We sell toys and accessories for indoor cats and small dogs, and our buyers ask for one that keeps an animal busy while its owner is occupied. Please design a self-rolling chase ball with a tail and a bell.

1. It must roll by itself on hard floors and short carpet, at 0.9 m/s or more on a hard floor, and must reverse and change heading without a remote control.
2. It must play for one hour per charge, from a single 3.7 V rechargeable cell.
3. It charges from our standard USB-C lead. The plug's body is 12.5 by 6.5 mm with round ends, and people push it in with up to 20 N.
4. Without its tail it must stay within 75 mm long, 55 mm wide and 70 mm high, also while it changes direction, so that it passes under furniture. With the tail stretched out, 160 mm overall.
5. It must weigh no more than 65 g, since it runs into feet and skirting boards.
6. Animals pull the tail. It must stand a 15 N tug, straight out or sideways, without breaking or coming apart.
7. It should come upright by itself after being knocked over.
8. One button, worked by a finger at about 3.5 N, with a light that shows the mode. A hard thumb press of 50 N must do no harm.
9. It must wake when an animal touches it.
10. Owners must be able to clear hair from it without tools.
11. It must survive a fall of 0.8 m on to a hard floor. Indoor use only; it need not be waterproof.
12. We plan 200,000 a year. This is a cheap product, and cost matters at every step.

The maker is a general toy and small-appliance firm. It has metal and plastics shops, rubber and soft-goods suppliers, electronics assembly, and the usual catalogue sources for motors, cells and fasteners.

# The design

**What pushes against the floor**

The speed and mass limits set the drive. A ball of about 55 g that reaches 1 m/s in half a second needs 0.055 × 2 = 0.11 N at the floor. At a 25 mm radius that is 2.8 mN m, and spinning up the ball's own mass brings it to roughly 4 mN m.

The obvious layout is a closed ball with a weight hanging inside. In a 55 mm ball, the widest allowed, I could hang motor, cell and ballast, about 19 g, perhaps 10 mm below the axle. That gives 0.019 × 9.81 × 10 = 1.9 mN m at most, which is too little. Two driven wheels would steer properly, but two small gearmotors end to end, each 24 mm long with 5 mm of shaft, take 58 mm, over the 55 mm width. They also double the dearest bought part.

So I let the floor take the reaction. One wide tyre covers a drum, and a U-shaped yoke straddles it on the same axle. The motor swings the yoke until its tail end drags, and then the drum rolls. The eyelet reaches 37.6 mm from the axle and the axle stands about 25 mm up, so it meets the floor and can't swing through underneath. On reversing, the yoke is thrown over the top and the tail whips across, which is meant to change the heading. Lifting the 2 g tail at 37 mm takes 0.7 mN m, and the yoke takes about as much again.

An N20 gearmotor at 30:1 is rated at 6 mN m and stalls at 22. At 3 mN m it turns at 400 rpm, which is π × 0.05 × 400 / 60 = 1.05 m/s. With a friction coefficient of 0.7 the tyre slips at 0.7 × 0.055 × 9.81 × 25 = 9 mN m, so a blocked ball mostly spins its tyre and seldom stalls the motor.

**Getting it all inside a ball**

Motor, cell and board all turn with the drum. With the cell in the yoke, its current would need a slip ring. This way four thin leads stay inside the drum and none crosses the joint.

At an average of 180 mA, a 200 mAh pouch cell gives 1.1 hours. It measures 6 × 20 × 25 mm and stands beside the motor, and its corner, before rounding, lies 20.9 mm from the ball's centre. That sets the drum's room at 21 mm radius. A 1.7 mm wall and the tyre bring the ball to about 51 mm.

The cell would make the drum loll: 5.3 g at 9.7 mm is 51 g mm, a ripple of 0.5 mN m in every turn. A standard steel pin, 6 × 16 mm and 3.5 g, stands opposite at 15.6 mm and gives 55 g mm, which also balances the USB socket. I accept its weight.

The drum is two polypropylene halves, parted through the axle, so motor, cell, pin and board are laid in from above. Both mould without slides. Ribs of 0.8 mm at the seam form the nests and thicken toward the shell for draft. A wall and a 1 mm foam pad separate cell and motor. Four 2 × 8 mm screws close the drum, and the tyre hides them.

The board is a 30 mm disc square to the axle at the idle end. It carries the upright USB socket, the button's switch and a vibration switch that wakes the toy.

**A crown that rocks back**

An elliptical tyre only 34 mm wide would fall off its tread at once, because its surface comes nearer to the centre as it leans. I use a fuller curve, with exponent 2.5. As moulded, its radius over the ribs grows from 25.0 to 25.2 mm at a lean of 15 degrees, so up to there the ball rocks back. Past that it can roll on to a cap and stay. A wider tyre would help, and nearly 8 mm of width is to spare, but it needs a longer yoke, which is softer and holds on less well unless it is stiffened too.

The tyre is silicone, pressed round a core, with 18 ribs 0.8 mm high. It is moulded 2.5 % small, so it grips, and two studs key it to the drum. Its side openings stretch by about 43 % on the way over the drum, which silicone takes. Toothed rings snap on at both ends, meant to claw at carpet when the ball leans hard over. Their tips lie almost on the line from tread to yoke, so how much they bite is open.

**Holding on, and letting go**

Carrying the yoke on the motor shaft would save parts, but every drop would then load a 3 mm shaft and its small gearbox. The drum has hollow journals instead, 12 mm at the drive end and 9 mm at the button end, running in the yoke's hubs with 0.3 mm of play on diameter and 0.2 mm of end float a side. The unlike sizes let the yoke go on one way round only.

Torque passes through the larger journal: D-shaft, acetal coupler with a 6 mm hexagon, a socket in the paw cap, and that cap's four hooks in the yoke. At stall the hooks see 22 / 10 = 2.2 N together.

Owners must get at hair and at the USB socket, so the yoke comes off by hand. A latch would add pieces, so the yoke is its own spring. I estimate 2.1 N/mm between its hubs. A hub must rise about 3.3 mm to reach the journal's chamfer, where it slides off, so 7 N frees it. ABS suits this better than polypropylene, which is little more than half as stiff and would let go at about 4 N. Ramps before the hubs spread the cheeks as the yoke is pushed on. Two slides at right angles form its inside.

The eyelet's bar is 1.9 × 2.7 mm, deeper along the axle. A sideways 15 N acts 2.3 mm beyond the legs' thinnest place and gives about 13 MPa there. A straight 15 N bends the outer bar over its 4.6 mm span, by 15 × 4.6 / 4 = 17 N mm at most, or 18 MPa. ABS yields at about 40 MPa.

**The button**

The button cap slides 0.8 mm in the yoke and pushes a clear plunger on the axis, which also brings the lamps' light out. The switch takes only 0.25 mm of that. A 1.5 mm silicone buffer takes up the other 0.55 mm, and then a ring inside the cap lands on the journal's end. A 50 N thumb puts 50 / 16 = 3 MPa on that ring, where polypropylene yields at about 30, and the switch feels only the squeezed buffer.

**Making, building, servicing**

At 200,000 a year every plastic piece earns a mould. The pad and buffer are die-cut; motor, cell, pin, screws, cord, plush tail and bell are bought.

Assembly starts with the drum base. Motor with coupler, pin, cell with pad, and board go in, the plugs are pushed home and the plunger is laid in place. Then come lid, screws, tyre, rings, yoke and caps. The cord is hitched through the eyelet, the bell and a ferrule are threaded on, and knot and plush are glued into the ferrule. For a repair, yoke and tyre come off and the screws are free. The rings still hold both halves together, and their square catches can't be reached, so they must be forced off and replaced.

**Against the list**

1. Speed: met, 1.05 m/s on a hard floor. Reversing is built in, but the heading is left to chance: how far each reversal turns the ball isn't shown, and has to be measured on a running sample. Short carpet: to be tested.
2. One hour from a 3.7 V cell: met on paper with a new cell, 1.1 hours, if the average current holds. Once the cell has lost more than a tenth of its capacity, the hour is missed, so the average draw must come down or the cell must grow.
3. USB-C: to be tested. The socket stands 8.2 mm from the axle, where the plug clears the journal by 0.45 mm and the toothed ring by about 0.3 mm. At 8.5 mm the ring would leave it only about 0.03 mm, and moulded pieces vary by more than that. A square-cornered body would not go in. A rib backs the board against the 20 N push, which belongs in the same trial. Charging means taking the yoke off, which works its spring every time.
4. Size: met. 63 mm long (75 allowed), 47 mm wide (55), 63 mm high with the yoke straight up (70), and about 138 mm with the tail stretched (160).
5. Mass: met, about 55 g of the 65 g allowed.
6. Tail: the eyelet's strength is met by the sums above. The yoke's arms, the knot, the glued plush, and staying together under a straight 15 N: to be tested. Staying together under a sideways 15 N: missed on paper. Left free, I estimate that the yoke would open 3.6 mm, more than the 3.3 mm that frees a hub. Its arm landing on the toothed ring and friction at the journals may hold it, but I can't rely on them. This is the price of a yoke without a latch. It must be twice as stiff, which halves the opening to 1.8 mm and doubles the pull that frees it to 14 N; whether ABS bears that at every charge has to be worked out for pushing it back on, when both hubs climb the 3.3 mm and the 0.5 mm chamfer, 7.6 mm in all.
7. Righting itself: missed beyond a lean of about 15 degrees. It can lie on a cap until nudged, because it measures 47 mm over the caps and 51 mm over the tread. It must become wider than 51 mm over the caps, within the 55 mm allowed, and tyre and toothed rings must fill out with it, or it comes to rest leaning on the tyre's shoulder and the yoke's rim. That curve has to be worked out with the tail's weight, and costs some grams.
8. Button: the switch needs 3.5 N. Whether the buffer is firm enough to pass that on within the stroke, and how well the light shows through the tinted cap, are to be tested. The 50 N press is met at the stop; the switch's share is to be tested. So are false presses in hard knocks, since the drum's 0.2 mm of end float nearly equals the switch's travel.
9. Waking: vibration switch fitted; its sensitivity is to be tested.
10. Hair: met as drawn, no tools, since 7 N frees the yoke. It stays met provided that the stiffer yoke, at 14 N, still comes off by hand.
11. Drop of 0.8 m: to be tested. The shell takes it before the shaft does.
12. Volume suits the moulds. Cost: not costed, and due before any mould is ordered.

**What comes next**

The model that follows has neither the wider shape nor the stiffer yoke yet, and all three steps below hold up its release.

1. Settle the ball's wider shape and try it with the tail on, since the yoke follows from it.
2. Size the yoke for that width, then tug trial pieces sideways and free them by hand.
3. Try your lead in the socket, past journal and toothed ring.

design.py (build123d, millimetres) builds the pieces and their assembly, and ends with product, the parts list, where each made piece names the folder of its shop programs. Its other words: bodies: what moves as one, the first standing still; joins: how the copies of a body hold; joints: a tree, each at 0 in the pose drawn; rattles: tumbles in a closed room; stops: copies that meet at the end of a range; followers: pushed along until they touch; rolls: how it runs on the floor; cables: drawn only; order: each copy with the way it comes from, and how far; show: about six seconds of the product at work; slack: loose by nature, but captive; along: threaded on before the wire is fixed; in_place: wound, tied or threaded where it sits; yearly: how many are made in a year; spec: the ratings, loads, sizes and flows of such a product; drives: what moves each axis. Part 1 of 2:

FILE: design.py
"""Self-rolling pet chase ball: a motor drum under a silicone tyre, in a spring-off yoke with a tail."""

import math

from build123d import *


AXLE_HEIGHT = 24.7  # the tyre stands on two ribs
YOKE_ANGLE = 34
HITCH_SAG, TAIL_PITCH, TAIL_YAW = 10, 4, 20
DRAFT = 0.6

# Tyre
TYRE_R, RIB_HEIGHT, RIB_COUNT, RIB_REACH = 25, 0.8, 18, 14
RIB_WAVE = (1, 0.85, 0.4, 0, 0.4, 0.85)  # one rib, from crest to crest
TYRE_HALF, TYRE_POLE = 16.8, 20.7  # half width; where the crown's curve would close
CROWN_FULLNESS = 2.5  # fuller than an ellipse (2), so that the ball rocks back on to its tread from a lean of 15 degrees
LIP_FLARE = 0.15
TYRE_STRETCH = 0.025  # moulded so much under the drum's size
STUD_D, STUD_HEIGHT = 5, 0.7  # keys the tyre to the drum

# Drum; lengths along the axle count from the ball's centre
DRUM_R, DRUM_WALL = 22.7, 1.7
ROOM_R = DRUM_R - DRUM_WALL
COLLAR_R, COLLAR_END = 16.3, 16.0
PILOT_R, RING_SEAT, PILOT_END, DRUM_END, THRUST_FACE = 12.2, 16.2, 16.65, 16.8, 17
DRIVE_JOURNAL_D, IDLE_JOURNAL_D = 12, 9  # unlike, so that the yoke goes on one way round only
JOURNAL_END, JOURNAL_PLAY, JOURNAL_WALL, LEAD_IN = 21, 0.3, 1.2, 0.3
JOURNAL_NOSE = (0.7, 0.5)  # a flat chamfer, across and along, for the cheek's rim to climb
ROOM_END = ((0, 15.45), (7.8, 15.2), (10.5, 15.1), (12.2, 14.7), (math.sqrt(ROOM_R ** 2 - 14.6 ** 2), 14.6))  # radius and depth of the end wall's inside
LIP_WIDTH, LIP_HEIGHT, LIP_REACH, SEAM_PLAY = 0.8, 1, 11, 0.1  # stepped seam
RIB, NEST_PLAY, RUN_PLAY = 0.8, 0.1, 0.2  # inner ribs; play a side in their nests, and round what moves
FLANGE_D, COUPLER_POCKET, PLUNGER_POCKET = 7.2, 16.35, 16.1  # coupler and plunger are each shut in by a flange
SCREW_X, SCREW_Y, SCREW_SEAT, SCREW_D, SCREW_LENGTH = 16.2, 6.5, 2.6, 2, 8
BOSS_D, PILOT_HOLE, PILOT_DEPTH, CLEAR_HOLE, WELL_D, COLUMN_D = 4.4, 1.6, 11.5, 2.3, 4.4, 6.6

# Drive: N20 gearmotor, 12 x 10 with a 4 mm bush and a 3 mm D-shaft
MOTOR_WIDTH, MOTOR_D, GEARBOX_LENGTH, MOTOR_LENGTH, MOTOR_FACE = 10, 12, 9, 24, 15.2
BUSH_D, BUSH_LENGTH, SHAFT_D, SHAFT_FLAT, SHAFT_LENGTH, FLAT_START, SHAFT_INSIDE = 4, 0.7, 3, 2.5, 5.2, 1.5, 4
TAB_OFFSET, TAB_LENGTH = 4, 1.2
MOTOR_BACK = MOTOR_LENGTH - MOTOR_FACE
COUPLER_D, COUPLER_FLANGE, D_PLAY = 5.6, 0.8, 0.1
HEX_AF, HEX_START, HEX_PLAY = 6, 17.4, 0.2  # the hexagon lies inside the drive journal, and ends flush with it

# Cell (602025 pouch), its pad and the slug that balances it
CELL_THICK, CELL_WIDTH, CELL_LENGTH, CELL_X, CELL_Y = 6, 20, 25, 9.7, -1
CELL_PLAY, LEAD_SLOT_Y, LEAD_SLOT = 0.3, 0.25, 2.4
FOAM_SIZE, FOAM_THICK, FOAM_ROUND = 15, 1, 1
SLUG_D, SLUG_LENGTH, SLUG_X = 6, 16, -15.6

# Board and what stands on it
BOARD_D, BOARD_THICK, BOARD_BACK, NOTCH_WIDTH, NOTCH_DEPTH, NOTCH_ROUND = 30, 1, 10.3, 1.5, 1.5, 0.5
BOARD_TOP = BOARD_BACK + BOARD_THICK
USB_X, USB_HEIGHT = 8.2, 5.5  # the plug's body passes between journal and toothed ring
USB_RIB_X = 14.2  # backs the board's rim beside the socket, clear of the cell
USB_SHELL, USB_MOUTH, USB_TONGUE = (8.94, 3.16), (8.34, 2.56), (6.69, 0.7)  # USB Type-C receptacle
SWITCH_BODY, SWITCH_HEIGHT, SWITCH_STEM_D, SWITCH_TRAVEL = (3.5, 4.7, 1.7), 2.5, 2, 0.25
CELL_SOCKET_AT, CELL_SOCKET, CELL_PITCH = (1, 9), (5.75, 4.25, 4.05), 1.25  # JST GH, two poles
MOTOR_SOCKET_AT, MOTOR_SOCKET, MOTOR_PITCH = (-5.5, 9), (4, 2.9, 4.25), 1  # JST SH, two poles
SHAKE_AT, SHAKE_D, SHAKE_LENGTH = (-4.8, 9.3), 2.4, 6  # vibration switch
SOCKET_WALL, SOCKET_FLOOR, PLUG_PROUD, PLUG_GRIP = 0.5, 1, 2, 0.04
PLUNGER_D, PLUNGER_END, PLUNGER_FOOT, PLUNGER_FLANGE = 3.2, 20.9, 14.7, 1.2
STROKE = 0.8  # of the button, to its stop on the journal; the buffer takes up what the switch does not
BUFFER_D, BUFFER_THICK, BUFFER_GRIP = 3, 1.5, 0.2
WIRE_D, WIRE_TURN_X = 0.7, -10.8

# Toothed rings
TEETH, TOOTH_APEX, TOOTH_GULLET, TOOTH_ROUND = 18, 17.2, 13.4, 1.2  # the sharp star whose rounded tips measure 32 mm
TOOTH_BACK, RING_FACE, RING_HUB_R, RING_BORE_R = 17.2, 18.3, 13.8, 12.3
HOOK_WIDTH, HOOK_PLAY = 4, 0.15
RING_HOOK_X, RING_HOOK_THICK, RING_BARB, RING_CATCH, RING_HOOK_TIP = 12.35, 0.9, 0.5, 13.6, 12.6

# Yoke: its skin is one ellipsoid, centred a little toward the tail. It is a spring of 2.1 N/mm between its hubs: 7 N there lift one off its journal
SKIN_LONG, SKIN_WIDE, SKIN_R, SKIN_SHIFT = 30.5, 25.7, 23.6, 1.8
CHEEK_R, TAPER_ANGLE, TAPER_END, BRIDGE_HALF = 14.55, 26, 14, 4.4
CHEEK_INSIDE, CHEEK_FLOOR = 18.8, 20
SWEEP = ((26.5, 0), (26.1, 6), (24.7, 10), (21.2, 15), (19.1, 17), (17.3, 18.2), (16, 18.6), (14.5, 18.9))  # radius and half width of the arms' and the rib's inside, 1.5 off the tyre
ARCH_AT, ARCH_END = 30.3, (17, 16.7)  # the bridge's inside, beside its rib
BRIDGE_RIB, RIB_SPREAD = 3.6, 22  # the rib's root, and the angle at which each side widens toward the arms
EDGE_ROUND = 0.5
HUB_WALL, END_FLOAT = 1.2, 0.2
HUB_FACE = THRUST_FACE + END_FLOAT
RAMP_FOOT, RAMP_WIDTH, MOUTH_FLARE = 12.4, 6, 0.6  # before each hub: toothed ring and journal ride up it and spread the cheek
SLIDE_ANGLE, SLIDE_DRAFT = 135, 2  # the way in which each half of the yoke's inside leaves the mould
EYE_AT, EYE_R, EYE_BAR, EYE_FOOT = 34.3, 2.3, (1.9, 2.7), (3.4, 4.6)  # the bar is oval, and deeper along the axle
NOTCH_BALL_R, NOTCH_BALL_AT = 4, (-9.2, 0, 24.3)  # the nail notch before the button cap

# Caps
CAP_R, CAP_GAP, RELIEF = 10.1, 0.15, 0.35
CAP_WALL, BUTTON_WALL = 1.1, 1.35
CAP_HOOK_ANGLES = (50, 120, 240, 310)  # clear of the journals' way in; uneven, so that they clock the cap
CAP_HOOK_THICK, CAP_BARB, CAP_BARB_LAND, CAP_HOOK_TIP, HOOK_SLOT = 0.75, 0.5, 18.45, 17.9, 1
SOCKET_D, SOCKET_MOUTH, PUSH_PIN_D, STOP_RING_D = 9, 17.6, 2.6, 7.2
TOES = ((-1.4, 4.2), (-3.4, 1.5))  # and their mirror images
TOE_SIZE, PAW_BORDER = (1.45, 1.15), 0.65
PAD_APEX, PAD_BACK, PAD_HALF, PAD_NOSE_R, PAD_HEEL_R = -5.3, 4.3, 4.9, 3.3, 1.1  # a triangle with round corners
SIGN_R, SIGN_LINE, SIGN_BAR = 5.2, 1.1, (-5, 3.2)

# Tail; lengths count from the eyelet's outer bar
CORD_D = 1.2
HITCH = ((3.7, -0.5, 0.68), (2.1, -1.4, 0.66), (0, -2.05, 0.66), (-1.3, -1.45, 0.66), (-1.75, 0, 0.66), (-1.3, 1.45, 0.66), (0, 2.05, 0.7),
         (1.8, 1.6, 1.05), (3, 0.7, 1.7), (3.5, -0.5, 1.95), (3.6, -1.6, 1.35))  # one strand of the cow hitch
BIGHT = (3.6, -1.95, 0)
FERRULE_AT, STRAND_SPREAD, KNOT_R = 16, 1.2, 2.6
FERRULE_OUTSIDE = ((2.8, 0), (4.25, 5.5), (4.8, 10), (5, 15))  # radius, length
FERRULE_INSIDE = ((1.9, 0), (1.95, 1.5), (3.1, 5.5), (3.7, 9), (3.8, 15))
FERRULE_LENGTH, KNOT_DEPTH = FERRULE_OUTSIDE[-1][1], 5
TEASER_LENGTH, TEASER_BEND_R = 45, 50
TEASER_RADII = (4.8, 5.35, 5.5, 5.35, 5, 4.45, 3.8, 3.1, 2.35, 1.6)  # at even steps along its curve
BELL_AT, BELL_SIZE, BELL_ROUND, BELL_SHEET, BELL_DROP = 8.9, (9.4, 7.8, 7.2), 2.6, 0.3, 4.6
BELL_TILT, BELL_TURN, BELL_SLIT, BELL_HOLE = 10, 60, 0.8, 1.7
LINK_R, LINK_WIRE_R, PELLET_D = 1.25, 0.3, 3
STRAND_AT_BELL = 0.95

LOW = (Align.CENTER, Align.CENTER, Align.MIN)
HIGH = (Align.CENTER, Align.CENTER, Align.MAX)
SLOPE = math.tan(math.radians(DRAFT))
SCREWS = [(x, y) for x in (-SCREW_X, SCREW_X) for y in (-SCREW_Y, SCREW_Y)]


def polar(r, degrees):
    return r * math.cos(math.radians(degrees)), r * math.sin(math.radians(degrees))


# ---------------------------------------------------------------- tyre

def tread(z):
    """The tyre's outline at z along the axle: a full crown, with ribs that fade toward the rims."""
    valley = (TYRE_R - RIB_HEIGHT) * (1 - abs(z / TYRE_POLE) ** CROWN_FULLNESS) ** (1 / CROWN_FULLNESS)
    rib = RIB_HEIGHT * max(1 - (z / RIB_REACH) ** 4, 0) ** 2
    wave = RIB_WAVE * RIB_COUNT
    points = [Vector(*polar(valley + rib * share, 360 * k / len(wave)), z) for k, share in enumerate(wave)]
    return Face(Wire([Edge.make_spline(points, periodic=True, parameters=list(range(len(wave) + 1)))]))


def tyre_room():
    """What the tyre closes round: the drum less the stretch, and less the two studs. Its lips stand as stretched."""
    with BuildPart() as room:
        Sphere(DRUM_R * (1 - TYRE_STRETCH))
        Cylinder(COLLAR_R * (1 - TYRE_STRETCH), 2 * COLLAR_END)
        with Locations(*[Plane((0, 0, way * COLLAR_END), z_dir=(0, 0, way)) for way in (1, -1)]):
            Cone(COLLAR_R, COLLAR_R + LIP_FLARE, TYRE_HALF - COLLAR_END, align=LOW)
        with Locations(*[Plane((0, way * (DRUM_R * (1 - TYRE_STRETCH) - STUD_HEIGHT), 0), z_dir=(0, way, 0)) for way in (1, -1)]):
            Cylinder(STUD_D / 2 - 0.1, 2, align=LOW, mode=Mode.SUBTRACT)
    return room.part


def make_tyre():
    with BuildPart() as tyre:
        loft([tread(TYRE_HALF * k / 8) for k in range(-8, 9)])
        add(tyre_room(), mode=Mode.SUBTRACT)
    return tyre.part


# ---------------------------------------------------------------- drum

def turned_half(drive_end, idle_end, ball_r):
    """Half a body about Y, above z = 0: a profile at each end, and a ball between them."""
    drive_end = [(r, -y) for r, y in drive_end]
    with BuildPart() as half:
        with BuildSketch():
            with BuildLine():
                Polyline(*drive_end[::-1], *idle_end)
                ThreePointArc(idle_end[-1], (ball_r, 0), drive_end[-1])
            make_face()
        revolve(axis=Axis((0, 0, 0), (0, -1, 0)), revolution_arc=180)
    return half.part


def drum_end(journal_d):
    """A journal, the thrust face round it, the ring's pilot and seat, and the tyre's collar."""
    r = journal_d / 2
    return [(0, JOURNAL_END), (r - JOURNAL_NOSE[0], JOURNAL_END), (r, JOURNAL_END - JOURNAL_NOSE[1]), (r, THRUST_FACE), (r + HUB_WALL, THRUST_FACE),
            (r + HUB_WALL, DRUM_END), (PILOT_R, PILOT_END), (PILOT_R, RING_SEAT), (COLLAR_R, COLLAR_END), (COLLAR_R, math.sqrt(DRUM_R ** 2 - COLLAR_R ** 2))]


def drum_skin():
    return turned_half(drum_end(DRIVE_JOURNAL_D), drum_end(IDLE_JOURNAL_D), DRUM_R)


def drafted(x0, x1, y0, y1, z0, z1, grow):
    """A block with draft from z0 to z1: a rib (grow = 1) thickens toward the shell, a nest (grow = -1) narrows."""
    more = 2 * grow * SLOPE * (z1 - z0)
    with BuildPart() as block:
        for z, extra in ((z0, 0), (z1, more)):
            with BuildSketch(Plane.XY.offset(z)), Locations(((x0 + x1) / 2, (y0 + y1) / 2)):
                Rectangle(abs(x1 - x0) + extra, abs(y1 - y0) + extra)
        loft()
    return block.part


def nest(x0, x1, y0, y1, depth):
    """A cut from the seam, with its given size at its floor."""
    wide = SLOPE * (depth + 2)
    return drafted(min(x0, x1) - wide, max(x0, x1) + wide, y0 - wide, y1 + wide, -2, depth, -1)


def cradle(side):
    """The ribs and screw bosses of one half. side: 1 in the lid; -1 in the base, which is turned over."""
    lid = side > 0
    motor_x, motor_z, gearbox_back = MOTOR_WIDTH / 2 + NEST_PLAY, MOTOR_D / 2 + NEST_PLAY, GEARBOX_LENGTH - MOTOR_FACE + 2 * NEST_PLAY
    cell_front, cell_back, cell_top = CELL_Y - CELL_WIDTH / 2 - CELL_PLAY, CELL_Y + CELL_WIDTH / 2 + CELL_PLAY, CELL_LENGTH / 2 + CELL_PLAY
    behind_board, notch = BOARD_BACK - NEST_PLAY / 2, BOARD_D / 2 - NOTCH_DEPTH + 0.4
    wall_in, wall_out = motor_x + 0.05, motor_x + 0.05 + RIB
    barb_room, pocket_front, pocket_floor = RING_HOOK_X - RING_BARB - NEST_PLAY, BOARD_TOP + 2 * NEST_PLAY, RING_HOOK_TIP - RUN_PLAY
    with BuildPart() as ribs:
        # two bulkheads, the spine, and the collar behind the gearbox
        for y in (-SCREW_Y, SCREW_Y):
            add(drafted(-DRUM_R, DRUM_R, y - RIB / 2, y + RIB / 2, 0.1, DRUM_R, 1))
        add(drafted(-RIB / 2, RIB / 2, -DRUM_END, DRUM_END, 0.1 if lid else TAB_OFFSET + 1, DRUM_R, 1))
        add(drafted(-side * (wall_out + 1.5), side * (wall_out + 1.5), -SCREW_Y, gearbox_back + RIB, 0.1, DRUM_R, 1))
        # a rib from the screw boss to the board takes the push of the USB plug
        add(drafted(side * USB_RIB_X - RIB / 2, side * USB_RIB_X + RIB / 2, SCREW_Y, behind_board - 0.1, 0.1, DRUM_R, 1))
        # posts behind the board; those at the cell are its end stops
        add(drafted(side * CELL_X - RIB / 2, side * CELL_X + RIB / 2, SCREW_Y, behind_board - 0.1, 7.5, DRUM_R, 1))
        if not lid:
            add(drafted(CELL_X - RIB / 2, CELL_X + RIB / 2, SCREW_Y, behind_board - 0.15, 0.5, DRUM_R, 1))
        # a cross of ribs for the slug, which stands between two screws
        add(drafted(side * (SLUG_X + SLUG_D / 2 + 1.6), -side * DRUM_R, -RIB / 2, RIB / 2, 0.1, DRUM_R, 1))
        add(drafted(side * SLUG_X - RIB / 2, side * SLUG_X + RIB / 2, -SCREW_Y, SCREW_Y, 0.1, DRUM_R, 1))
        # nests for gearbox, motor can, cell and slug; the cell may swell into its pad
        add(nest(-motor_x, motor_x, -DRUM_R, gearbox_back, motor_z), mode=Mode.SUBTRACT)
        with Locations(Plane.XZ.offset(-MOTOR_BACK - 3 * NEST_PLAY)):
            Cylinder(motor_z + 0.05, MOTOR_LENGTH - GEARBOX_LENGTH + 2, align=LOW, mode=Mode.SUBTRACT)
        add(nest(side * (wall_in + RIB / 2), side * (CELL_X + CELL_THICK / 2), cell_front, cell_back, cell_top), mode=Mode.SUBTRACT)
        with Locations((side * SLUG_X, 0, 0)):
            Cone(SLUG_D / 2 + 2 * NEST_PLAY, SLUG_D / 2 + NEST_PLAY, SLUG_LENGTH / 2 + NEST_PLAY, align=LOW, mode=Mode.SUBTRACT)
        # room for the board, and in the lid for plugs and wires
        add(nest(-RIB, RIB, behind_board, DRUM_R, notch), mode=Mode.SUBTRACT)
        if lid:
            add(nest(WIRE_TURN_X - 1, CELL_X - 1.5, RIB, behind_board + 1, cell_top), mode=Mode.SUBTRACT)
            add(nest(-RIB, RIB, CELL_Y - 2, SCREW_Y, cell_top), mode=Mode.SUBTRACT)
        # the wall between motor and cell, with a slot for the cell's leads; it and the cheek across from it take the gearbox's torque
        add(drafted(side * wall_in, side * wall_out, -DRUM_END, MOTOR_BACK, 0.05, DRUM_R, 1))
        if lid:
            add(nest(wall_in - 1, wall_out + 1, LEAD_SLOT_Y - LEAD_SLOT / 2, LEAD_SLOT_Y + LEAD_SLOT / 2, CELL_SOCKET_AT[1] + WIRE_D), mode=Mode.SUBTRACT)
        add(drafted(-side * wall_in, -side * wall_out, -DRUM_END, cell_front - 0.1, 0.1, DRUM_R, 1))
        # the wall before the cell's front end
        add(drafted(side * (wall_in + RIB / 2), side * DRUM_R, -pocket_front, -pocket_floor, 0, DRUM_R, 1))
        # a blind pocket round each of the rings' hooks, with its catch; the idle pair's floors also hold the board's face
        for way in (1, -1):
            for end in (1, -1):
                add(drafted(way * (barb_room - RIB), way * DRUM_R, end * pocket_front, end * pocket_floor, 0, DRUM_R, 1))
                add(drafted(way * (barb_room - RIB), way * barb_room, end * pocket_front, end * DRUM_END, 0, DRUM_R, 1))
                add(drafted(way * (barb_room - RIB), way * (RING_HOOK_X + 0.05), end * (RING_CATCH + NEST_PLAY), end * DRUM_END, 0, DRUM_R, 1))
        if lid:
            with BuildSketch():
                with Locations(*[(math.copysign(SCREW_X + 4, x), y) for x, y in SCREWS]):
                    SlotCenterToCenter(8, COLUMN_D)
            extrude(amount=DRUM_R, taper=-DRAFT)
        else:
            with Locations(*[(x, y, -LIP_HEIGHT) for x, y in SCREWS]):
                Cone(BOSS_D / 2, BOSS_D / 2 + SLOPE * DRUM_R, DRUM_R, align=LOW)
        # all of it ends within the shell's wall
        Sphere(DRUM_R - 1, mode=Mode.INTERSECT)
        Box(2 * DRUM_R, 2 * (COLLAR_END - 0.3), 2 * DRUM_R, mode=Mode.INTERSECT)
    return ribs.part


def seam(reach, play):
    """The band of the stepped seam."""
    with BuildSketch() as band:
        Circle(ROOM_R + LIP_WIDTH + play)
        Circle(ROOM_R - play, mode=Mode.SUBTRACT)
        Rectangle(2 * DRUM_R, 2 * reach, mode=Mode.INTERSECT)
    return band.sketch


def drum_half(side):
    """What base and lid share: shell, cradle, journal bores and windows. The axle is Y, the drive end -Y."""
    with BuildPart() as half:
        add(drum_skin())
        add(turned_half(ROOM_END, ROOM_END, ROOM_R), mode=Mode.SUBTRACT)
        add(cradle(side))
        with Locations(Plane.XZ):
            Cylinder(FLANGE_D / 2 + RUN_PLAY, COUPLER_POCKET, align=LOW, mode=Mode.SUBTRACT)
            Cylinder(COUPLER_D / 2 + RUN_PLAY, DRUM_R, align=LOW, mode=Mode.SUBTRACT)
            Cylinder(FLANGE_D / 2 + RUN_PLAY, PLUNGER_POCKET, align=HIGH, mode=Mode.SUBTRACT)
            Cylinder(PLUNGER_D / 2 + RUN_PLAY, DRUM_R, align=HIGH, mode=Mode.SUBTRACT)
        with Locations(Plane.XZ.offset(HEX_START - RUN_PLAY)):  # the paw cap's socket reaches into the drive journal
            Cylinder(DRIVE_JOURNAL_D / 2 - JOURNAL_WALL, DRUM_R, align=LOW, mode=Mode.SUBTRACT)
        for way in (1, -1):
            for y0, y1 in ((RING_CATCH - 0.5, DRUM_R), (-DRUM_R, 0.5 - RING_CATCH)):
                add(nest(way * (RING_HOOK_X - NEST_PLAY), way * (RING_HOOK_X + RING_HOOK_THICK + RING_BARB), y0, y1, HOOK_WIDTH / 2 + HOOK_PLAY), mode=Mode.SUBTRACT)
        usb = USB_SHELL[1] / 2 + RUN_PLAY
        add(nest(side * USB_X - usb, side * USB_X + usb, RING_CATCH, DRUM_R, USB_SHELL[0] / 2 + RUN_PLAY + NEST_PLAY), mode=Mode.SUBTRACT)
        with Locations((0, 0, DRUM_R - STUD_HEIGHT)):
            Cylinder(STUD_D / 2, 1, align=LOW, mode=Mode.SUBTRACT)
    return half.part


def make_drum_base():
    with BuildPart() as base:
        add(drum_half(-1))
        extrude(seam(LIP_REACH, 0), amount=LIP_HEIGHT, dir=(0, 0, -1))
        with Locations(*[(x, y, -LIP_HEIGHT) for x, y in SCREWS]):
            Cone(PILOT_HOLE / 2 + 0.03, PILOT_HOLE / 2 + 0.03 - SLOPE * PILOT_DEPTH, PILOT_DEPTH, align=LOW, mode=Mode.SUBTRACT)
            Cone(CLEAR_HOLE / 2, PILOT_HOLE / 2 - 0.1, 0.6, align=LOW, mode=Mode.SUBTRACT)
    return base.part


def make_drum_lid():
    with BuildPart() as lid:
        add(drum_half(1))
        extrude(seam(LIP_REACH + 0.2, SEAM_PLAY), amount=LIP_HEIGHT + SEAM_PLAY, dir=(0, 0, 1), mode=Mode.SUBTRACT)
        with Locations(*SCREWS):
            Cone(BOSS_D / 2 + 0.2, BOSS_D / 2 + SEAM_PLAY, LIP_HEIGHT, align=LOW, mode=Mode.SUBTRACT)
            Cylinder(CLEAR_HOLE / 2, SCREW_SEAT, align=LOW, mode=Mode.SUBTRACT)
            with Locations((0, 0, SCREW_SEAT)):
                Cone(WELL_D / 2, WELL_D / 2 + SLOPE * DRUM_R, DRUM_R, align=LOW, mode=Mode.SUBTRACT)
    return lid.part


def over_barbs():
    """The relief of the ring's bore above both barbs, with its draft."""
    half = RING_HOOK_X - SLOPE * (RING_FACE - RING_CATCH)
    return drafted(-half, half, -HOOK_WIDTH / 2, HOOK_WIDTH / 2, RING_CATCH, RING_FACE, 1)


def beside_hooks():
    """The ring's hub is left out round both hooks, so that they bend over their whole length."""
    return drafted(-TOOTH_APEX, TOOTH_APEX, -HOOK_WIDTH / 2 - HOOK_SLOT, HOOK_WIDTH / 2 + HOOK_SLOT, RING_HOOK_TIP, TOOTH_BACK, -1)


def make_toothed_ring():
    seat_outside = RING_SEAT - (RING_SEAT - COLLAR_END) * (RING_HUB_R - PILOT_R) / (COLLAR_R - PILOT_R)
    barb, back, lean = RING_HOOK_X - RING_BARB, RING_HOOK_X + RING_HOOK_THICK, SLOPE * (TOOTH_BACK - RING_HOOK_TIP)
    with BuildPart() as hooks:  # they hold and key the ring
        with BuildSketch(Plane.XZ):
            Polygon((barb, TOOTH_BACK), (barb, RING_CATCH - 0.2), (RING_HOOK_X + 0.1, RING_HOOK_TIP), (back - lean, RING_HOOK_TIP), (back, TOOTH_BACK), align=None)
            mirror(about=Plane.YZ)
        extrude(amount=HOOK_WIDTH, both=True)
        add(drafted(-TOOTH_APEX, TOOTH_APEX, lean - HOOK_WIDTH / 2, HOOK_WIDTH / 2 - lean, RING_HOOK_TIP, TOOTH_BACK, 1), mode=Mode.INTERSECT)
    with BuildPart() as ring:
        with BuildSketch(Plane.XY.offset(TOOTH_BACK)) as star:
            Polygon(*[polar(TOOTH_APEX if k % 2 else TOOTH_GULLET, 180 * k / TEETH) for k in range(2 * TEETH)], align=None)
            fillet(star.vertices(), TOOTH_ROUND)
        extrude(amount=RING_FACE - TOOTH_BACK)
        fillet(ring.edges().group_by(Axis.Z)[-1], 0.4)
        with BuildSketch(Plane.XZ):
            Polygon((PILOT_R, RING_SEAT), (RING_HUB_R, seat_outside), (RING_HUB_R + 0.05, TOOTH_BACK), (PILOT_R, TOOTH_BACK), align=None)
        revolve(axis=Axis.Z)
        with Locations((0, 0, COLLAR_END)):
            Cone(RING_BORE_R - 0.03, RING_BORE_R + 0.03, RING_FACE - COLLAR_END, align=LOW, mode=Mode.SUBTRACT)
        add(beside_hooks(), mode=Mode.SUBTRACT)
        add(hooks.part)
        add(over_barbs(), mode=Mode.SUBTRACT)
    return ring.part


# ---------------------------------------------------------------- drive and button

def make_coupler():
    """It slides on the shaft's flat, and its flange keeps it in the drum when the yoke is off."""
    start = COUPLER_POCKET - RUN_PLAY - COUPLER_FLANGE
    with BuildPart() as coupler:
        with BuildSketch(Plane.XY.offset(HEX_START)):
            RegularPolygon(HEX_AF / 2, 6, major_radius=False)
        extrude(amount=JOURNAL_END - HEX_START)
        chamfer(coupler.edges().group_by(Axis.Z)[-1], LEAD_IN)
        with Locations((0, 0, start)):
            Cylinder(COUPLER_D / 2, HEX_START - start, align=LOW)
            Cylinder(FLANGE_D / 2, COUPLER_FLANGE, align=LOW)
        with BuildSketch(Plane.XZ):  # clears the gearbox's bush, and leads the shaft in
            bush_r, bush_end = BUSH_D / 2 + HOOK_PLAY, MOTOR_FACE + BUSH_LENGTH + NEST_PLAY
            Polygon((0, start), (bush_r, start), (bush_r - 0.05, bush_end), (SHAFT_D / 2 + LEAD_IN, bush_end), (SHAFT_D / 2 + D_PLAY, MOTOR_FACE + FLAT_START + RUN_PLAY),
                    (0, MOTOR_FACE + FLAT_START + RUN_PLAY), align=None)
        revolve(axis=Axis.Z, mode=Mode.SUBTRACT)
        with BuildSketch(Plane.XY.offset(start)):  # D-bore for the N20 shaft
            Circle((SHAFT_D + D_PLAY) / 2)
            with Locations((0, SHAFT_FLAT + D_PLAY / 2)):
                Rectangle(SHAFT_D, SHAFT_D, mode=Mode.SUBTRACT)
        extrude(amount=JOURNAL_END, mode=Mode.SUBTRACT)
    return coupler.part


def make_plunger():
    """It carries the push inward and the lamps' light outward."""
    with BuildPart() as plunger:
        with Locations((0, 0, PLUNGER_FOOT)):
            Cylinder(FLANGE_D / 2, PLUNGER_FLANGE, align=LOW)
            Cone(PLUNGER_D / 2 + 0.05, PLUNGER_D / 2 - 0.05, PLUNGER_END - PLUNGER_FOOT, align=LOW)
        chamfer(plunger.edges().group_by(Axis.Z)[-1], 0.3)
        with Locations((0, 0, BOARD_TOP + SWITCH_HEIGHT)):
            Cylinder((BUFFER_D - BUFFER_GRIP) / 2, BUFFER_THICK, align=LOW, mode=Mode.SUBTRACT)
    return plunger.part


def make_buffer():
    with BuildPart() as buffer:
        Cylinder(BUFFER_D / 2, BUFFER_THICK, align=LOW)
    return buffer.part


def make_board():
    with BuildPart() as board:
        with BuildSketch():
            Circle(BOARD_D / 2)
            with Locations((0, BOARD_D / 2), (0, -BOARD_D / 2)):  # the drum's spine clocks it
                RectangleRounded(NOTCH_WIDTH, 2 * NOTCH_DEPTH, NOTCH_ROUND, mode=Mode.SUBTRACT)
        extrude(amount=BOARD_THICK)
    return board.part


def make_foam_pad():
    with BuildPart() as pad:
        with BuildSketch():
            RectangleRounded(FOAM_SIZE, FOAM_SIZE, FOAM_ROUND)
        extrude(amount=FOAM_THICK)
    return pad.part


# ---------------------------------------------------------------- yoke and caps: the axle is Z, the tail +X

def skin(inset=0.0):
    """The ellipsoid that yoke and caps are cut from."""
    with BuildPart() as ball:
        Sphere(1, rotation=(90, 0, 180))
    return Pos(SKIN_SHIFT, 0, 0) * scale(ball.part, (SKIN_LONG - inset, SKIN_WIDE - inset, SKIN_R - inset), about=(0, 0, 0), mode=Mode.PRIVATE)


def yoke_outline(z):
    """The teardrop of cheek, arm and bridge at z, with its draft."""
    more = SLOPE * (CHEEK_INSIDE - abs(z))
    start = polar(CHEEK_R + more, 90 - TAPER_ANGLE)
    waist = (TAPER_END, start[1] - (TAPER_END - start[0]) * math.tan(math.radians(TAPER_ANGLE)))
    end = (EYE_AT, BRIDGE_HALF + more)
    with BuildSketch(Plane.XY.offset(z)) as outline:
        with BuildLine():
            Line(start, waist)
            TangentArc(waist, end, tangent=polar(1, -TAPER_ANGLE))
            mirror(about=Plane.XZ)
            Line(end, (end[0], -end[1]))
            ThreePointArc(start, (-CHEEK_R - more, 0), (start[0], -start[1]))
        make_face()
    return outline.sketch


def drawn_face(z):
    """The plane of an inner face at z on the axle, on the +Y side: it opens the way its slide leaves."""
    return Plane((0, 0, z), z_dir=(*polar(-SLOPE, SLIDE_ANGLE), 1))


def cheek_inside(x, y):
    along = polar(1, SLIDE_ANGLE)
    return CHEEK_INSIDE + SLOPE * (x * along[0] + abs(y) * along[1])


def swept(outline):
    """A section turned about the axle as far as a slide can draw it, and run straight out from there."""
    turn = SLIDE_ANGLE - 90 - SLIDE_DRAFT
    with BuildPart() as room:
        revolve(Plane.XZ * split(outline, Plane.YZ, mode=Mode.PRIVATE), axis=Axis.Z, revolution_arc=turn)
        extrude(Rot(0, 0, turn) * (Plane.XZ * outline), amount=2 * SKIN_LONG, dir=(*polar(1, turn + 90), 0))
    return room.part


def hub(journal_d):
    """The +Y half of the bearing boss inside the cheek at +Z: round, pointed behind for the slides, with the ramp before it."""
    r, turn = (journal_d + JOURNAL_PLAY) / 2 + HUB_WALL, SLIDE_ANGLE - 90 + SLIDE_DRAFT
    summit, shoulder = (HUB_WALL / 2 - r, HUB_FACE), polar(r, 110)
    with BuildPart() as boss:
        with BuildSketch(Plane.XY.offset(HUB_FACE)):
            with BuildLine():
                Polyline(shoulder, (-RAMP_FOOT, RAMP_WIDTH / 2), (-RAMP_FOOT, 0), (r / math.cos(math.radians(turn)), 0), polar(r, turn))
                ThreePointArc(polar(r, turn), (0, r), shoulder)
            make_face()
        extrude(amount=CHEEK_FLOOR - HUB_FACE)
        with BuildSketch(Plane.XZ):
            with BuildLine():
                foot = (-RAMP_FOOT, CHEEK_INSIDE + 0.2)
                TangentArc(summit, foot, tangent=(-1, 0.1))
                Polyline(foot, (-CHEEK_R, foot[1]), (-CHEEK_R, 0), (summit[0], 0), summit)
            make_face()
        extrude(amount=CHEEK_R, both=True, mode=Mode.SUBTRACT)
    return boss.part


def yoke_room():
    """The +Y half of the room between the cheeks and under the bridge, less the hubs and the bridge's rib. The drive cheek is at +Z."""
    front = -2 * SKIN_LONG
    with BuildSketch() as sweep_outline:
        with BuildLine():
            inside = Spline(*[(r, -z) for r, z in SWEEP[:0:-1]], *SWEEP)
            Polyline(inside @ 0, (SWEEP[-1][0], -SKIN_R), (front, -SKIN_R), (front, SKIN_R), (SWEEP[-1][0], SKIN_R), inside @ 1)
        make_face()
    with BuildPart() as room:
        with BuildSketch(Plane.XZ):
            with BuildLine():
                arch = ThreePointArc((ARCH_END[0], -ARCH_END[1]), (ARCH_AT, 0), ARCH_END)
                Polyline(arch @ 0, (front, -ARCH_END[1]), (front, ARCH_END[1]), arch @ 1)
            make_face()
        extrude(amount=-CHEEK_R)
        split(bisect_by=Plane((ARCH_AT, BRIDGE_RIB / 2, 0), z_dir=(*polar(1, 90 - RIB_SPREAD), 0)))
        add(swept(sweep_outline.sketch))
        split(bisect_by=Plane.ZX)
        split(bisect_by=drawn_face(CHEEK_INSIDE), keep=Keep.BOTTOM)
        split(bisect_by=Plane((0, 0, -CHEEK_INSIDE), z_dir=(*polar(SLOPE, SLIDE_ANGLE), 1)))
        with BuildSketch(Plane.XZ):  # the mouth flares between the cheeks' front rims
            flare = [(front, CHEEK_FLOOR), (-CHEEK_R - 0.5, CHEEK_INSIDE + MOUTH_FLARE), (1 - RAMP_FOOT, CHEEK_INSIDE - 0.2)]
            Polygon(*flare, *[(x, -z) for x, z in flare[::-1]], align=None)
        extrude(amount=front)
        add([hub(DRIVE_JOURNAL_D), hub(IDLE_JOURNAL_D).mirror(Plane.XY)], mode=Mode.SUBTRACT)
    return room.part


def hook_fields(inner_r, outer_r, width):
    """Patches of a ring, at the caps' hooks."""
    with BuildSketch() as fields:
        for angle in CAP_HOOK_ANGLES:
            with Locations(Rot(0, 0, angle) * Pos(CAP_R, 0)):
                Rectangle(CAP_R, width)
        Circle(outer_r, mode=Mode.INTERSECT)
        Circle(inner_r, mode=Mode.SUBTRACT)
    return fields.sketch


def cheek_cuts(journal_d):
    """The cap's pocket, the windows for its hooks and the journal's bearing, in the cheek at +Z."""
    bore_r = (journal_d + JOURNAL_PLAY) / 2
    with BuildPart() as cuts:
        with Locations((0, 0, CHEEK_FLOOR)):
            Cylinder(CAP_R + CAP_GAP, SKIN_R, align=LOW)
        with BuildSketch(Plane.XY.offset(CHEEK_INSIDE - 1)):
            add(hook_fields(CAP_R - CAP_HOOK_THICK - CAP_BARB - 0.4, CAP_R + CAP_GAP, HOOK_WIDTH + 2 * HOOK_PLAY))
        extrude(amount=CHEEK_FLOOR - CHEEK_INSIDE + 1)
        with Locations((0, 0, HUB_FACE - 1)):
            Cylinder(bore_r, CHEEK_FLOOR - HUB_FACE + 1, align=LOW)
    return cuts.part


def make_yoke():
    with BuildPart() as yoke:
        for way in (1, -1):
            loft([yoke_outline(0), yoke_outline(way * (SKIN_R + 1))])
        add(skin(), mode=Mode.INTERSECT)
        fillet(yoke.faces().sort_by(SortBy.AREA)[-1].edges(), EDGE_ROUND)
        with BuildSketch(Plane.XZ), Locations((EYE_AT - EYE_R, 0)):
            Ellipse(EYE_BAR[0] / 2, EYE_BAR[1] / 2)
        revolve(axis=Axis((EYE_AT, 0, 0), (0, 0, 1)))
        for way in (1, -1):  # the eyelet's legs flare into the bridge
            for x, size in ((EYE_AT, [side - 0.2 for side in EYE_BAR]), (ARCH_AT + 1, EYE_FOOT)):
                with BuildSketch(Plane.YZ.offset(x)), Locations((way * EYE_R, 0)):
                    Ellipse(size[0] / 2, size[1] / 2)
            loft()
        room = yoke_room()
        add([room, room.mirror(Plane.XZ)], mode=Mode.SUBTRACT)
        add([cheek_cuts(DRIVE_JOURNAL_D), cheek_cuts(IDLE_JOURNAL_D).mirror(Plane.XY)], mode=Mode.SUBTRACT)
        with Locations(Vector(NOTCH_BALL_AT[0], 0, -NOTCH_BALL_AT[2])):
            Sphere(NOTCH_BALL_R, rotation=(90, 0, 0), mode=Mode.SUBTRACT)
    return yoke.part


def cap(skirt_end, wall, relief, play):
    """A cap flush with the yoke: dome, skirt and four snap hooks, with play behind their barbs. relief is sunk into its face."""
    with BuildPart() as engraving:
        with BuildSketch(Plane.XY.offset(CHEEK_FLOOR)):
            add(relief)
        extrude(amount=SKIN_R)
        add(skin(RELIEF), mode=Mode.SUBTRACT)
    with BuildPart() as hollow:
        with BuildSketch(Plane.XY.offset(CAP_HOOK_TIP - 1)):
            Circle(CAP_R - CAP_HOOK_THICK)
            add(hook_fields(CAP_R - 2, CAP_R + 1, HOOK_WIDTH + 2 * HOOK_SLOT) - hook_fields(CAP_R - 3, CAP_R + 2, HOOK_WIDTH))
        extrude(amount=SKIN_R)
        add(skin(wall), mode=Mode.INTERSECT)
    with BuildPart() as piece:
        with Locations((0, 0, skirt_end)):
            Cylinder(CAP_R, SKIN_R, align=LOW)
        add(skin(), mode=Mode.INTERSECT)
        for angle in CAP_HOOK_ANGLES:
            add(cap_hook(angle, skirt_end, play))
        add([hollow.part, engraving.part], mode=Mode.SUBTRACT)
    return piece.part


def cap_hook(angle, root, play):
    catch = cheek_inside(*polar(CAP_R, angle)) - play
    inner, barb = CAP_R - CAP_HOOK_THICK, CAP_R + CAP_BARB
    with BuildPart() as hook:
        with BuildSketch(Plane.XZ):
            Polygon((inner, CAP_HOOK_TIP), (CAP_R - 0.05, CAP_HOOK_TIP), (barb, CAP_BARB_LAND), (barb, catch), (CAP_R, catch), (CAP_R, root), (inner, root), align=None)
        revolve(axis=Axis.Z)
        with Locations(Rot(0, 0, angle) * Pos(CAP_R, 0, 0)):
            Box(CAP_R, HOOK_WIDTH, SKIN_R, align=LOW, mode=Mode.INTERSECT)
    return hook.part


def paw(more):
    """Four toes and the pad, grown by more."""
    with BuildSketch() as marks:
        Polygon((PAD_APEX, 0), (PAD_BACK, -PAD_HALF), (PAD_BACK, PAD_HALF), align=None)
        fillet(marks.vertices().group_by(Axis.X)[-1], PAD_HEEL_R)
        fillet(marks.vertices().group_by(Axis.X)[0], PAD_NOSE_R)
        if more:
            offset(amount=more)
            Circle(PAD_BACK - 0.5)  # no slivers stay between toes and pad
        with Locations(*[(x, way * y) for x, y in TOES for way in (1, -1)]):
            Ellipse(TOE_SIZE[0] + more, TOE_SIZE[1] + more)
    return marks.sketch


def make_paw_cap():
    with BuildPart() as piece:
        add(cap(CHEEK_FLOOR, CAP_WALL, paw(PAW_BORDER) - paw(0), HOOK_PLAY))
        with BuildPart(mode=Mode.PRIVATE) as socket:  # takes the coupler's hexagon
            with Locations((0, 0, SOCKET_MOUTH)):
                Cone(SOCKET_D / 2, SOCKET_D / 2 + SLOPE * SKIN_R, SKIN_R, align=LOW)
            with BuildSketch(Plane.XY.offset(SOCKET_MOUTH)):
                RegularPolygon((HEX_AF + HEX_PLAY) / 2 + SLOPE * (JOURNAL_END - SOCKET_MOUTH), 6, major_radius=False)
            extrude(amount=SKIN_R, taper=DRAFT, mode=Mode.SUBTRACT)
            chamfer(socket.edges().group_by(Axis.Z)[0], LEAD_IN)
            add(skin(CAP_WALL - 0.3), mode=Mode.INTERSECT)
        add(socket.part)
    return piece.part


def make_button_cap():
    with BuildSketch() as sign:
        Circle(SIGN_R)
        Circle(SIGN_R - SIGN_LINE, mode=Mode.SUBTRACT)
        with Locations((-SIGN_R, 0)):
            Rectangle(SIGN_R, 2.6 * SIGN_LINE, mode=Mode.SUBTRACT)
        with Locations((sum(SIGN_BAR) / 2, 0)):
            SlotOverall(SIGN_BAR[1] - SIGN_BAR[0], SIGN_LINE)
    with BuildPart() as piece:
        add(cap(CHEEK_FLOOR + STROKE, BUTTON_WALL, sign.sketch, 0.03))
        with Locations((0, 0, PLUNGER_END)):  # pushes the plunger
            Cylinder(PUSH_PIN_D / 2, 1.5, align=LOW)
        with BuildSketch(Plane.XY.offset(JOURNAL_END + STROKE)):  # lands on the journal's end, and takes a thumb's force off the rim
            Circle(STOP_RING_D / 2)
            Circle(STOP_RING_D / 2 - RIB, mode=Mode.SUBTRACT)
        extrude(amount=1)
    return piece.part


# ---------------------------------------------------------------- tail

def make_ferrule():
    with BuildPart() as ferrule:
        with BuildSketch(Plane.XZ):
            with BuildLine():
                Spline(*FERRULE_OUTSIDE)
                Polyline(FERRULE_OUTSIDE[0], *FERRULE_INSIDE, FERRULE_OUTSIDE[-1])
            make_face()
        revolve(axis=Axis.Z)
        fillet(ferrule.edges().group_by(Axis.Z)[0], 0.3)
    return ferrule.part


# ---------------------------------------------------------------- bought pieces

def make_cord():
    """A loop in a cow hitch; both ends are knotted inside the ferrule."""
    knot = FERRULE_AT + KNOT_DEPTH
    strand = [(knot - 1, 0, STRAND_SPREAD - 0.1), (FERRULE_AT, 0, STRAND_SPREAD), (12.5, 0, 1.1), (BELL_AT, 0, STRAND_AT_BELL), (6, -0.05, 0.8), *HITCH]
    with BuildPart() as cord:
        with BuildLine() as path:
            Spline(*strand, BIGHT, *[(x, y, -z) for x, y, z in strand[::-1]])
        with BuildSketch(Plane(path.line @ 0, z_dir=path.line % 0)):
            Circle(CORD_D / 2)
        sweep()
        with Locations((knot, 0, 0)):
            Sphere(KNOT_R)
    return cord.part


def make_teaser():
    stem_r, stem_length = FERRULE_INSIDE[-2][0], FERRULE_LENGTH - FERRULE_INSIDE[-2][1]
    step = math.degrees(TEASER_LENGTH / TEASER_BEND_R) / (len(TEASER_RADII) - 1)
    with BuildPart() as teaser:
        for k, r in enumerate(TEASER_RADII):
            with BuildSketch(Pos(TEASER_BEND_R, 0, 0) * Rot(0, k * step, 0) * Pos(-TEASER_BEND_R, 0, 0)):
                Circle(r)
        loft()
        fillet(teaser.faces().sort_by(SortBy.AREA)[0].edges(), 1.3)
        Cone(stem_r - 0.05, FERRULE_INSIDE[-1][0] - 0.05, stem_length, align=HIGH)
    return teaser.part


def make_bell():
    """Its origin is the top of its loop's wire."""
    body = Pos(0, 0, -BELL_DROP) * Rot(0, 0, -BELL_TURN)
    with BuildPart() as shell:
        Box(*BELL_SIZE)
        fillet(shell.edges(), BELL_ROUND)
        with BuildPart(mode=Mode.SUBTRACT) as inside:
            Box(*[size - 2 * BELL_SHEET for size in BELL_SIZE])
            fillet(inside.edges(), BELL_ROUND - BELL_SHEET)
        with BuildSketch(Plane.YZ), Locations((0, 1.8)):
            Circle(BELL_HOLE / 2)
            Rectangle(BELL_SLIT, BELL_SIZE[2], align=(Align.CENTER, Align.MAX))
        extrude(amount=BELL_SIZE[0], both=True, mode=Mode.SUBTRACT)
    with BuildPart() as bell:
        with Locations((0, 0, -LINK_R)):
            Torus(LINK_R, LINK_WIRE_R, rotation=(90, 0, 0))
        split(bisect_by=Plane.XY.offset(BELL_SIZE[2] / 2 - BELL_DROP - BELL_SHEET / 2))
        add(body * shell.part)
    return bell.part


def make_bell_ring():
    with BuildPart() as ring:
        Torus(LINK_R, LINK_WIRE_R)
    return ring.part


def make_pellet():
    with BuildPart() as pellet:
        Sphere(PELLET_D / 2)
    return pellet.part


def make_gearmotor():
    """Open spur gearbox, can, end cap and solder tabs; the face is z = 0."""
    with BuildPart() as motor:
        for top in (0, -SHAFT_INSIDE - 0.2, 0.8 - GEARBOX_LENGTH):
            with BuildSketch(Plane.XY.offset(top)):
                RectangleRounded(MOTOR_WIDTH, MOTOR_D, 0.4)
            extrude(amount=-0.8)
        with Locations((3.5, 4.5), (-3.5, -4.5)):
            Cylinder(1.1, GEARBOX_LENGTH, align=HIGH)
        with Locations((0, 0, -0.8), (-2, 3.2, -5), (2, -3.2, -5)):
            Cylinder(2.6, 3.4, align=HIGH)
        with BuildSketch(Plane.XY.offset(-GEARBOX_LENGTH)):
            Circle(MOTOR_D / 2)
            Rectangle(MOTOR_WIDTH, MOTOR_D + 1, mode=Mode.INTERSECT)
        extrude(amount=GEARBOX_LENGTH - MOTOR_LENGTH)
        with Locations((0, 0, -MOTOR_LENGTH)):
            Cylinder(2.2, 0.6, align=HIGH)
            with Locations((0, TAB_OFFSET), (0, -TAB_OFFSET)):
                Box(1.4, 0.3, TAB_LENGTH, align=HIGH)
        Cylinder(BUSH_D / 2, BUSH_LENGTH, align=LOW)
        with Locations((0, 0, -SHAFT_INSIDE)):
            Cylinder(SHAFT_D / 2 + 0.02, SHAFT_LENGTH, align=LOW, mode=Mode.SUBTRACT)
    return motor.part


def make_gearmotor_shaft():
    with BuildPart() as shaft:
        with Locations((0, 0, -SHAFT_INSIDE)):
            Cylinder(SHAFT_D / 2, SHAFT_INSIDE + SHAFT_LENGTH, align=LOW)
        chamfer(shaft.edges().group_by(Axis.Z)[-1], 0.2)
        with Locations((0, SHAFT_FLAT, FLAT_START)):
            Box(SHAFT_D, SHAFT_D, SHAFT_LENGTH, align=LOW, mode=Mode.SUBTRACT)
    return shaft.part


def make_cell():
    with BuildPart() as cell:
        Box(CELL_THICK, CELL_WIDTH, CELL_LENGTH)
        fillet(cell.edges(), 1)
    return cell.part


def make_slug():
    with BuildPart() as slug:
        Cylinder(SLUG_D / 2, SLUG_LENGTH, align=LOW)
        chamfer(slug.edges().filter_by(GeomType.CIRCLE), 0.6)
    return slug.part


def make_screw():
    with BuildPart() as screw:
        with BuildSketch(Plane.XZ):
            Polygon((0, -SCREW_LENGTH), (0.2, -SCREW_LENGTH), (SCREW_D / 2, 1.6 - SCREW_LENGTH), (SCREW_D / 2, 0), (1.9, 0), (1.9, 0.95), (1.3, 1.65), (0, 1.65), align=None)
        revolve(axis=Axis.Z)
        with BuildSketch(Plane.XY.offset(0.8)):
            Rectangle(2, 0.45)
            Rectangle(0.45, 2)
        extrude(amount=1, mode=Mode.SUBTRACT)
    return screw.part

def make_usb_socket():
    with BuildPart() as socket:
        with BuildSketch():
            RectangleRounded(*USB_SHELL[::-1], 1.5)
        extrude(amount=USB_HEIGHT)
        with BuildSketch(Plane.XY.offset(0.6)):
            RectangleRounded(*USB_MOUTH[::-1], 1.2)
        extrude(amount=USB_HEIGHT, mode=Mode.SUBTRACT)
        Box(*USB_TONGUE[::-1], USB_HEIGHT - 0.5, align=LOW)
    return socket.part


def make_switch():
    with BuildPart() as switch:
        Box(*SWITCH_BODY, align=LOW)
        with Locations((0, 0, 0.4)):
            Cylinder(SWITCH_STEM_D / 2 + 0.03, SWITCH_HEIGHT, align=LOW, mode=Mode.SUBTRACT)
    return switch.part


def make_switch_stem():
    with BuildPart() as stem:
        with Locations((0, 0, SWITCH_HEIGHT)):
            Cylinder(SWITCH_STEM_D / 2, SWITCH_HEIGHT - 0.4 - SWITCH_TRAVEL, align=HIGH)
    return stem.part


def make_vibration_switch():
    """A spring round a pin, in a tube with a solder cap at each end."""
    with BuildPart() as switch, Locations((0, 0, SHAKE_D / 2)):
        Cylinder(SHAKE_D / 2 - 0.1, SHAKE_LENGTH - 1, rotation=(90, 0, 0))
        with Locations((0, SHAKE_LENGTH / 2 - 0.5), (0, 0.5 - SHAKE_LENGTH / 2)):
            Box(SHAKE_D, 1, SHAKE_D)
    return switch.part


def plug_section(size, grip=0.0):
    """A two-pole plug, with the rib that keys it."""
    with BuildSketch() as section:
        Rectangle(size[0] - 2 * SOCKET_WALL + grip, size[1] - 2 * SOCKET_WALL + grip)
        with Locations((0, size[1] / 2 - SOCKET_WALL)):
            Rectangle(0.8, SOCKET_WALL)
    return section.sketch


def wire_socket(size):
    with BuildPart() as socket:
        Box(*size, align=LOW)
        with BuildSketch(Plane.XY.offset(SOCKET_FLOOR)):
            add(plug_section(size))
        extrude(amount=size[2], mode=Mode.SUBTRACT)
    return socket.part


def wire_plug(size):
    with BuildPart() as plug:
        with BuildSketch(Plane.XY.offset(SOCKET_FLOOR)):
            add(plug_section(size, PLUG_GRIP))
        extrude(amount=size[2] - SOCKET_FLOOR)
        with Locations((0, 0, size[2])):
            Box(size[0], size[1] - SOCKET_WALL, PLUG_PROUD, align=LOW)
    return plug.part


def make_cell_socket():
    return wire_socket(CELL_SOCKET)


def make_cell_plug():
    return wire_plug(CELL_SOCKET)


def make_motor_socket():
    return wire_socket(MOTOR_SOCKET)


def make_motor_plug():
    return wire_plug(MOTOR_SOCKET)


# ---------------------------------------------------------------- places

CENTRE = Pos(0, 0, AXLE_HEIGHT)
TO_DRIVE, TO_IDLE = Rot(90, 0, 0), Rot(-90, 0, 0)  # a piece's +Z toward the paw cap, or toward the button
YOKE = CENTRE * Rot(0, -YOKE_ANGLE, 0)
ON_BOARD = CENTRE * TO_IDLE * Pos(0, 0, BOARD_TOP)
UNDER_BOARD = CENTRE * TO_DRIVE * Pos(0, 0, -BOARD_BACK)
EYE = Pos((YOKE * Pos(EYE_AT, 0, 0)).position)
TAIL = EYE * Rot(0, HITCH_SAG, 0) * Pos(EYE_R, 0, 0) * Rot(0, -HITCH_SAG - TAIL_PITCH, 0) * Rot(0, 0, -TAIL_YAW)
FERRULE = TAIL * Pos(FERRULE_AT, 0, 0) * Rot(0, 90, 0)
STRAND = TAIL * Pos(BELL_AT, 0, -STRAND_AT_BELL)
LINK = STRAND * Pos(0, 0, CORD_D / 2 + LINK_WIRE_R + 0.03 - LINK_R)
BELL = LINK * Pos(0, 0, 2 * LINK_WIRE_R + 0.03 - LINK_R) * Rot(0, BELL_TILT, 0)

if __name__ == "__main__":
    ring, screw = make_toothed_ring(), make_screw()
    assembly = Compound(children=[
        YOKE * TO_DRIVE * make_yoke(),  # Yoke-1
        YOKE * TO_DRIVE * make_paw_cap(),  # Paw cap-1
        YOKE * TO_IDLE * make_button_cap(),  # Button cap-1
        YOKE * TO_DRIVE * make_coupler(),  # Coupler-1
        YOKE * TO_DRIVE * Pos(0, 0, MOTOR_FACE) * make_gearmotor_shaft(),  # Gearmotor shaft-1
        CENTRE * TO_DRIVE * make_tyre(),  # Tyre-1
        CENTRE * Rot(0, 180, 0) * make_drum_base(),  # Drum base-1
        CENTRE * make_drum_lid(),  # Drum lid-1
        *[CENTRE * Pos(x, y, SCREW_SEAT) * screw for x, y in SCREWS],  # Screw
        *[CENTRE * end * ring for end in (TO_DRIVE, TO_IDLE)],  # Toothed ring
        CENTRE * TO_DRIVE * Pos(0, 0, MOTOR_FACE) * make_gearmotor(),  # Gearmotor-1
        CENTRE * Pos(CELL_X, CELL_Y, 0) * make_cell(),  # Cell-1
        CENTRE * Pos(CELL_X - CELL_THICK / 2, CELL_Y, 0) * Rot(0, -90, 0) * make_foam_pad(),  # Foam pad-1
        CENTRE * Pos(SLUG_X, 0, -SLUG_LENGTH / 2) * make_slug(),  # Balance slug-1
        CENTRE * TO_IDLE * Pos(0, 0, BOARD_BACK) * make_board(),  # Board-1
        ON_BOARD * Pos(USB_X, 0, 0) * make_usb_socket(),  # USB socket-1
        ON_BOARD * make_switch(),  # Switch-1
        ON_BOARD * make_switch_stem(),  # Switch stem-1
        UNDER_BOARD * Pos(*CELL_SOCKET_AT, 0) * make_cell_socket(),  # Cell socket-1
        UNDER_BOARD * Pos(*CELL_SOCKET_AT, 0) * make_cell_plug(),  # Cell plug-1
        UNDER_BOARD * Pos(*MOTOR_SOCKET_AT, 0) * make_motor_socket(),  # Motor socket-1
        UNDER_BOARD * Pos(*MOTOR_SOCKET_AT, 0) * make_motor_plug(),  # Motor plug-1
        ON_BOARD * Pos(SHAKE_AT[0], -SHAKE_AT[1], 0) * Rot(0, 0, 90) * make_vibration_switch(),  # Vibration switch-1
        CENTRE * TO_IDLE * make_plunger(),  # Plunger-1
        ON_BOARD * Pos(0, 0, SWITCH_HEIGHT) * make_buffer(),  # Buffer-1
        TAIL * make_cord(),  # Cord-1
        FERRULE * make_ferrule(),  # Ferrule-1
        FERRULE * Pos(0, 0, FERRULE_LENGTH) * make_teaser(),  # Teaser-1
        LINK * Rot(0, 90, 0) * make_bell_ring(),  # Bell ring-1
        BELL * make_bell(),  # Bell-1
        BELL * Pos(0, 0, BELL_SHEET + PELLET_D / 2 - BELL_DROP - BELL_SIZE[2] / 2) * make_pellet(),  # Bell pellet-1
    ])


def in_drum(x, y, z):
    return [x, y, AXLE_HEIGHT + z]


def wire(finish, *points):
    return {"d": WIRE_D, "finish": finish, "through": [["drum", in_drum(*at), list(way)] for at, way in points]}


def cell_lead(finish, pole):
    """pole: -1 is pin 1 of the cell's socket (plus, to the fuse); 1 is pin 2 (ground)."""
    x, z = CELL_SOCKET_AT[0] + pole * CELL_PITCH / 2, CELL_SOCKET_AT[1]
    plug = BOARD_BACK - CELL_SOCKET[2] - PLUG_PROUD
    return wire(finish, ((CELL_X - CELL_THICK / 2, LEAD_SLOT_Y + pole * CELL_PITCH / 2, z), (-1, 0, 0)), ((x, plug, z), (0, 1, 0)))


def motor_lead(finish, pole):
    """From the plug in a U-turn, back to the gap behind the motor, and to its tab."""
    x, z = MOTOR_SOCKET_AT[0] + pole * MOTOR_PITCH / 2, MOTOR_SOCKET_AT[1]
    plug, back, gap = BOARD_BACK - MOTOR_SOCKET[2] - PLUG_PROUD, WIRE_TURN_X - pole * MOTOR_PITCH / 2, MOTOR_BACK + 0.7
    turn = [((x, plug, z), (0, -1, 0)), (((x + back) / 2, plug - (x - back) / 2, z), (-1, 0, 0)), ((back, plug, z), (0, 1, 0))]
    if pole < 0:
        return wire(finish, *turn, ((-7.2, gap, 6.2), (1, 0, -0.8)), ((-0.7, gap, TAB_OFFSET), (1, 0, 0)))
    return wire(finish, *turn, ((-9.2, gap, 4.6), (0.7, 0, -1)), ((-4.6, gap, -1.8), (0.8, 0, -1)), ((-0.7, gap, -TAB_OFFSET), (1, 0, 0)))


RATED_TORQUE, STALL_TORQUE, DRUM_RPM = 0.006, 0.022, 400  # 1.05 m/s on the floor, at 3 mN m
GEARMOTOR = "N20 gear motor 3.7 V 0.8 A stall, 30:1 spur gearbox, 400 rpm, D-shaft 3 x 5.2"
SWITCH = "tactile push switch EVQ-P2 4.7 x 3.5 x 2.5, short travel 0.25, 3.5 N"
BELL_UNIT = "pet bell 9 mm with pellet and ring"
BLUE, GREY, DARK = "#3a74e6 plastic", "#c9c9cd plastic", "#4b4b4e plastic"
UP, DRIVE_END, IDLE_END = [0, 0, 1], [0, -1, 0], [0, 1, 0]
ALONG_YOKE, ALONG_TAIL = list(Plane(YOKE).x_dir), list(Plane(TAIL).x_dir)
AXLE = in_drum(0, 0, 0)

product = {
    "name": "Self-rolling pet chase ball",
    "yearly": 200000,
    "pieces": {
        "Yoke": {"folder": "yoke", "material": "ABS", "finish": GREY},  # it springs off by hand for charging
        "Paw cap": {"folder": "paw_cap", "material": "PP", "finish": BLUE},
        "Button cap": {"folder": "button_cap", "material": "PP", "finish": BLUE},  # only tinted, so that the lamps glow through its sign
        "Coupler": {"folder": "coupler", "material": "acetal (POM)", "finish": "white plastic"},
        "Tyre": {"folder": "tyre", "material": "silicone", "finish": BLUE},
        "Drum base": {"folder": "drum_base", "material": "PP", "finish": DARK},
        "Drum lid": {"folder": "drum_lid", "material": "PP", "finish": DARK},
        "Toothed ring": {"folder": "toothed_ring", "material": "PP", "finish": GREY},
        "Plunger": {"folder": "plunger", "material": "PC", "finish": "clear"},
        "Buffer": {"folder": "buffer", "material": "silicone", "finish": "white rubber"},
        "Board": {"folder": "board", "material": "FR4", "finish": "green plastic"},
        "Foam pad": {"folder": "foam_pad", "material": "foam", "finish": "black plastic"},
        "Ferrule": {"folder": "ferrule", "material": "ABS", "finish": "#2e2c36 plastic"},
        "Gearmotor": {"bought": GEARMOTOR, "material": "steel", "finish": "zinc steel", "grams": 9.4},
        "Gearmotor shaft": {"bought": GEARMOTOR, "material": "steel", "finish": "steel", "grams": 0.6},
        "Cell": {"bought": "high-rate lithium-ion pouch cell 602025, 3.7 V 200 mAh, 10C (2 A), 6 x 20 x 25 over its protection board, with leads", "finish": "aluminium", "grams": 5.3},
        "Balance slug": {"bought": f"ISO2338 {SLUG_D}x{SLUG_LENGTH}"},
        "Screw": {"bought": f"TAPPING {SCREW_D}x{SCREW_LENGTH}"},
        "USB socket": {"bought": "USB-C receptacle GT-USB-7051A, upright, 16 pins, 5.5 high, 5 V 3 A", "finish": "stainless steel", "grams": 0.5},
        "Switch": {"bought": SWITCH, "finish": "stainless steel", "grams": 0.08},
        "Switch stem": {"bought": SWITCH, "finish": "black plastic", "grams": 0.01},
        "Vibration switch": {"bought": "spring vibration sensor, surface mount, 6 x 2.4, 12 V 20 mA", "finish": "brass", "grams": 0.08},
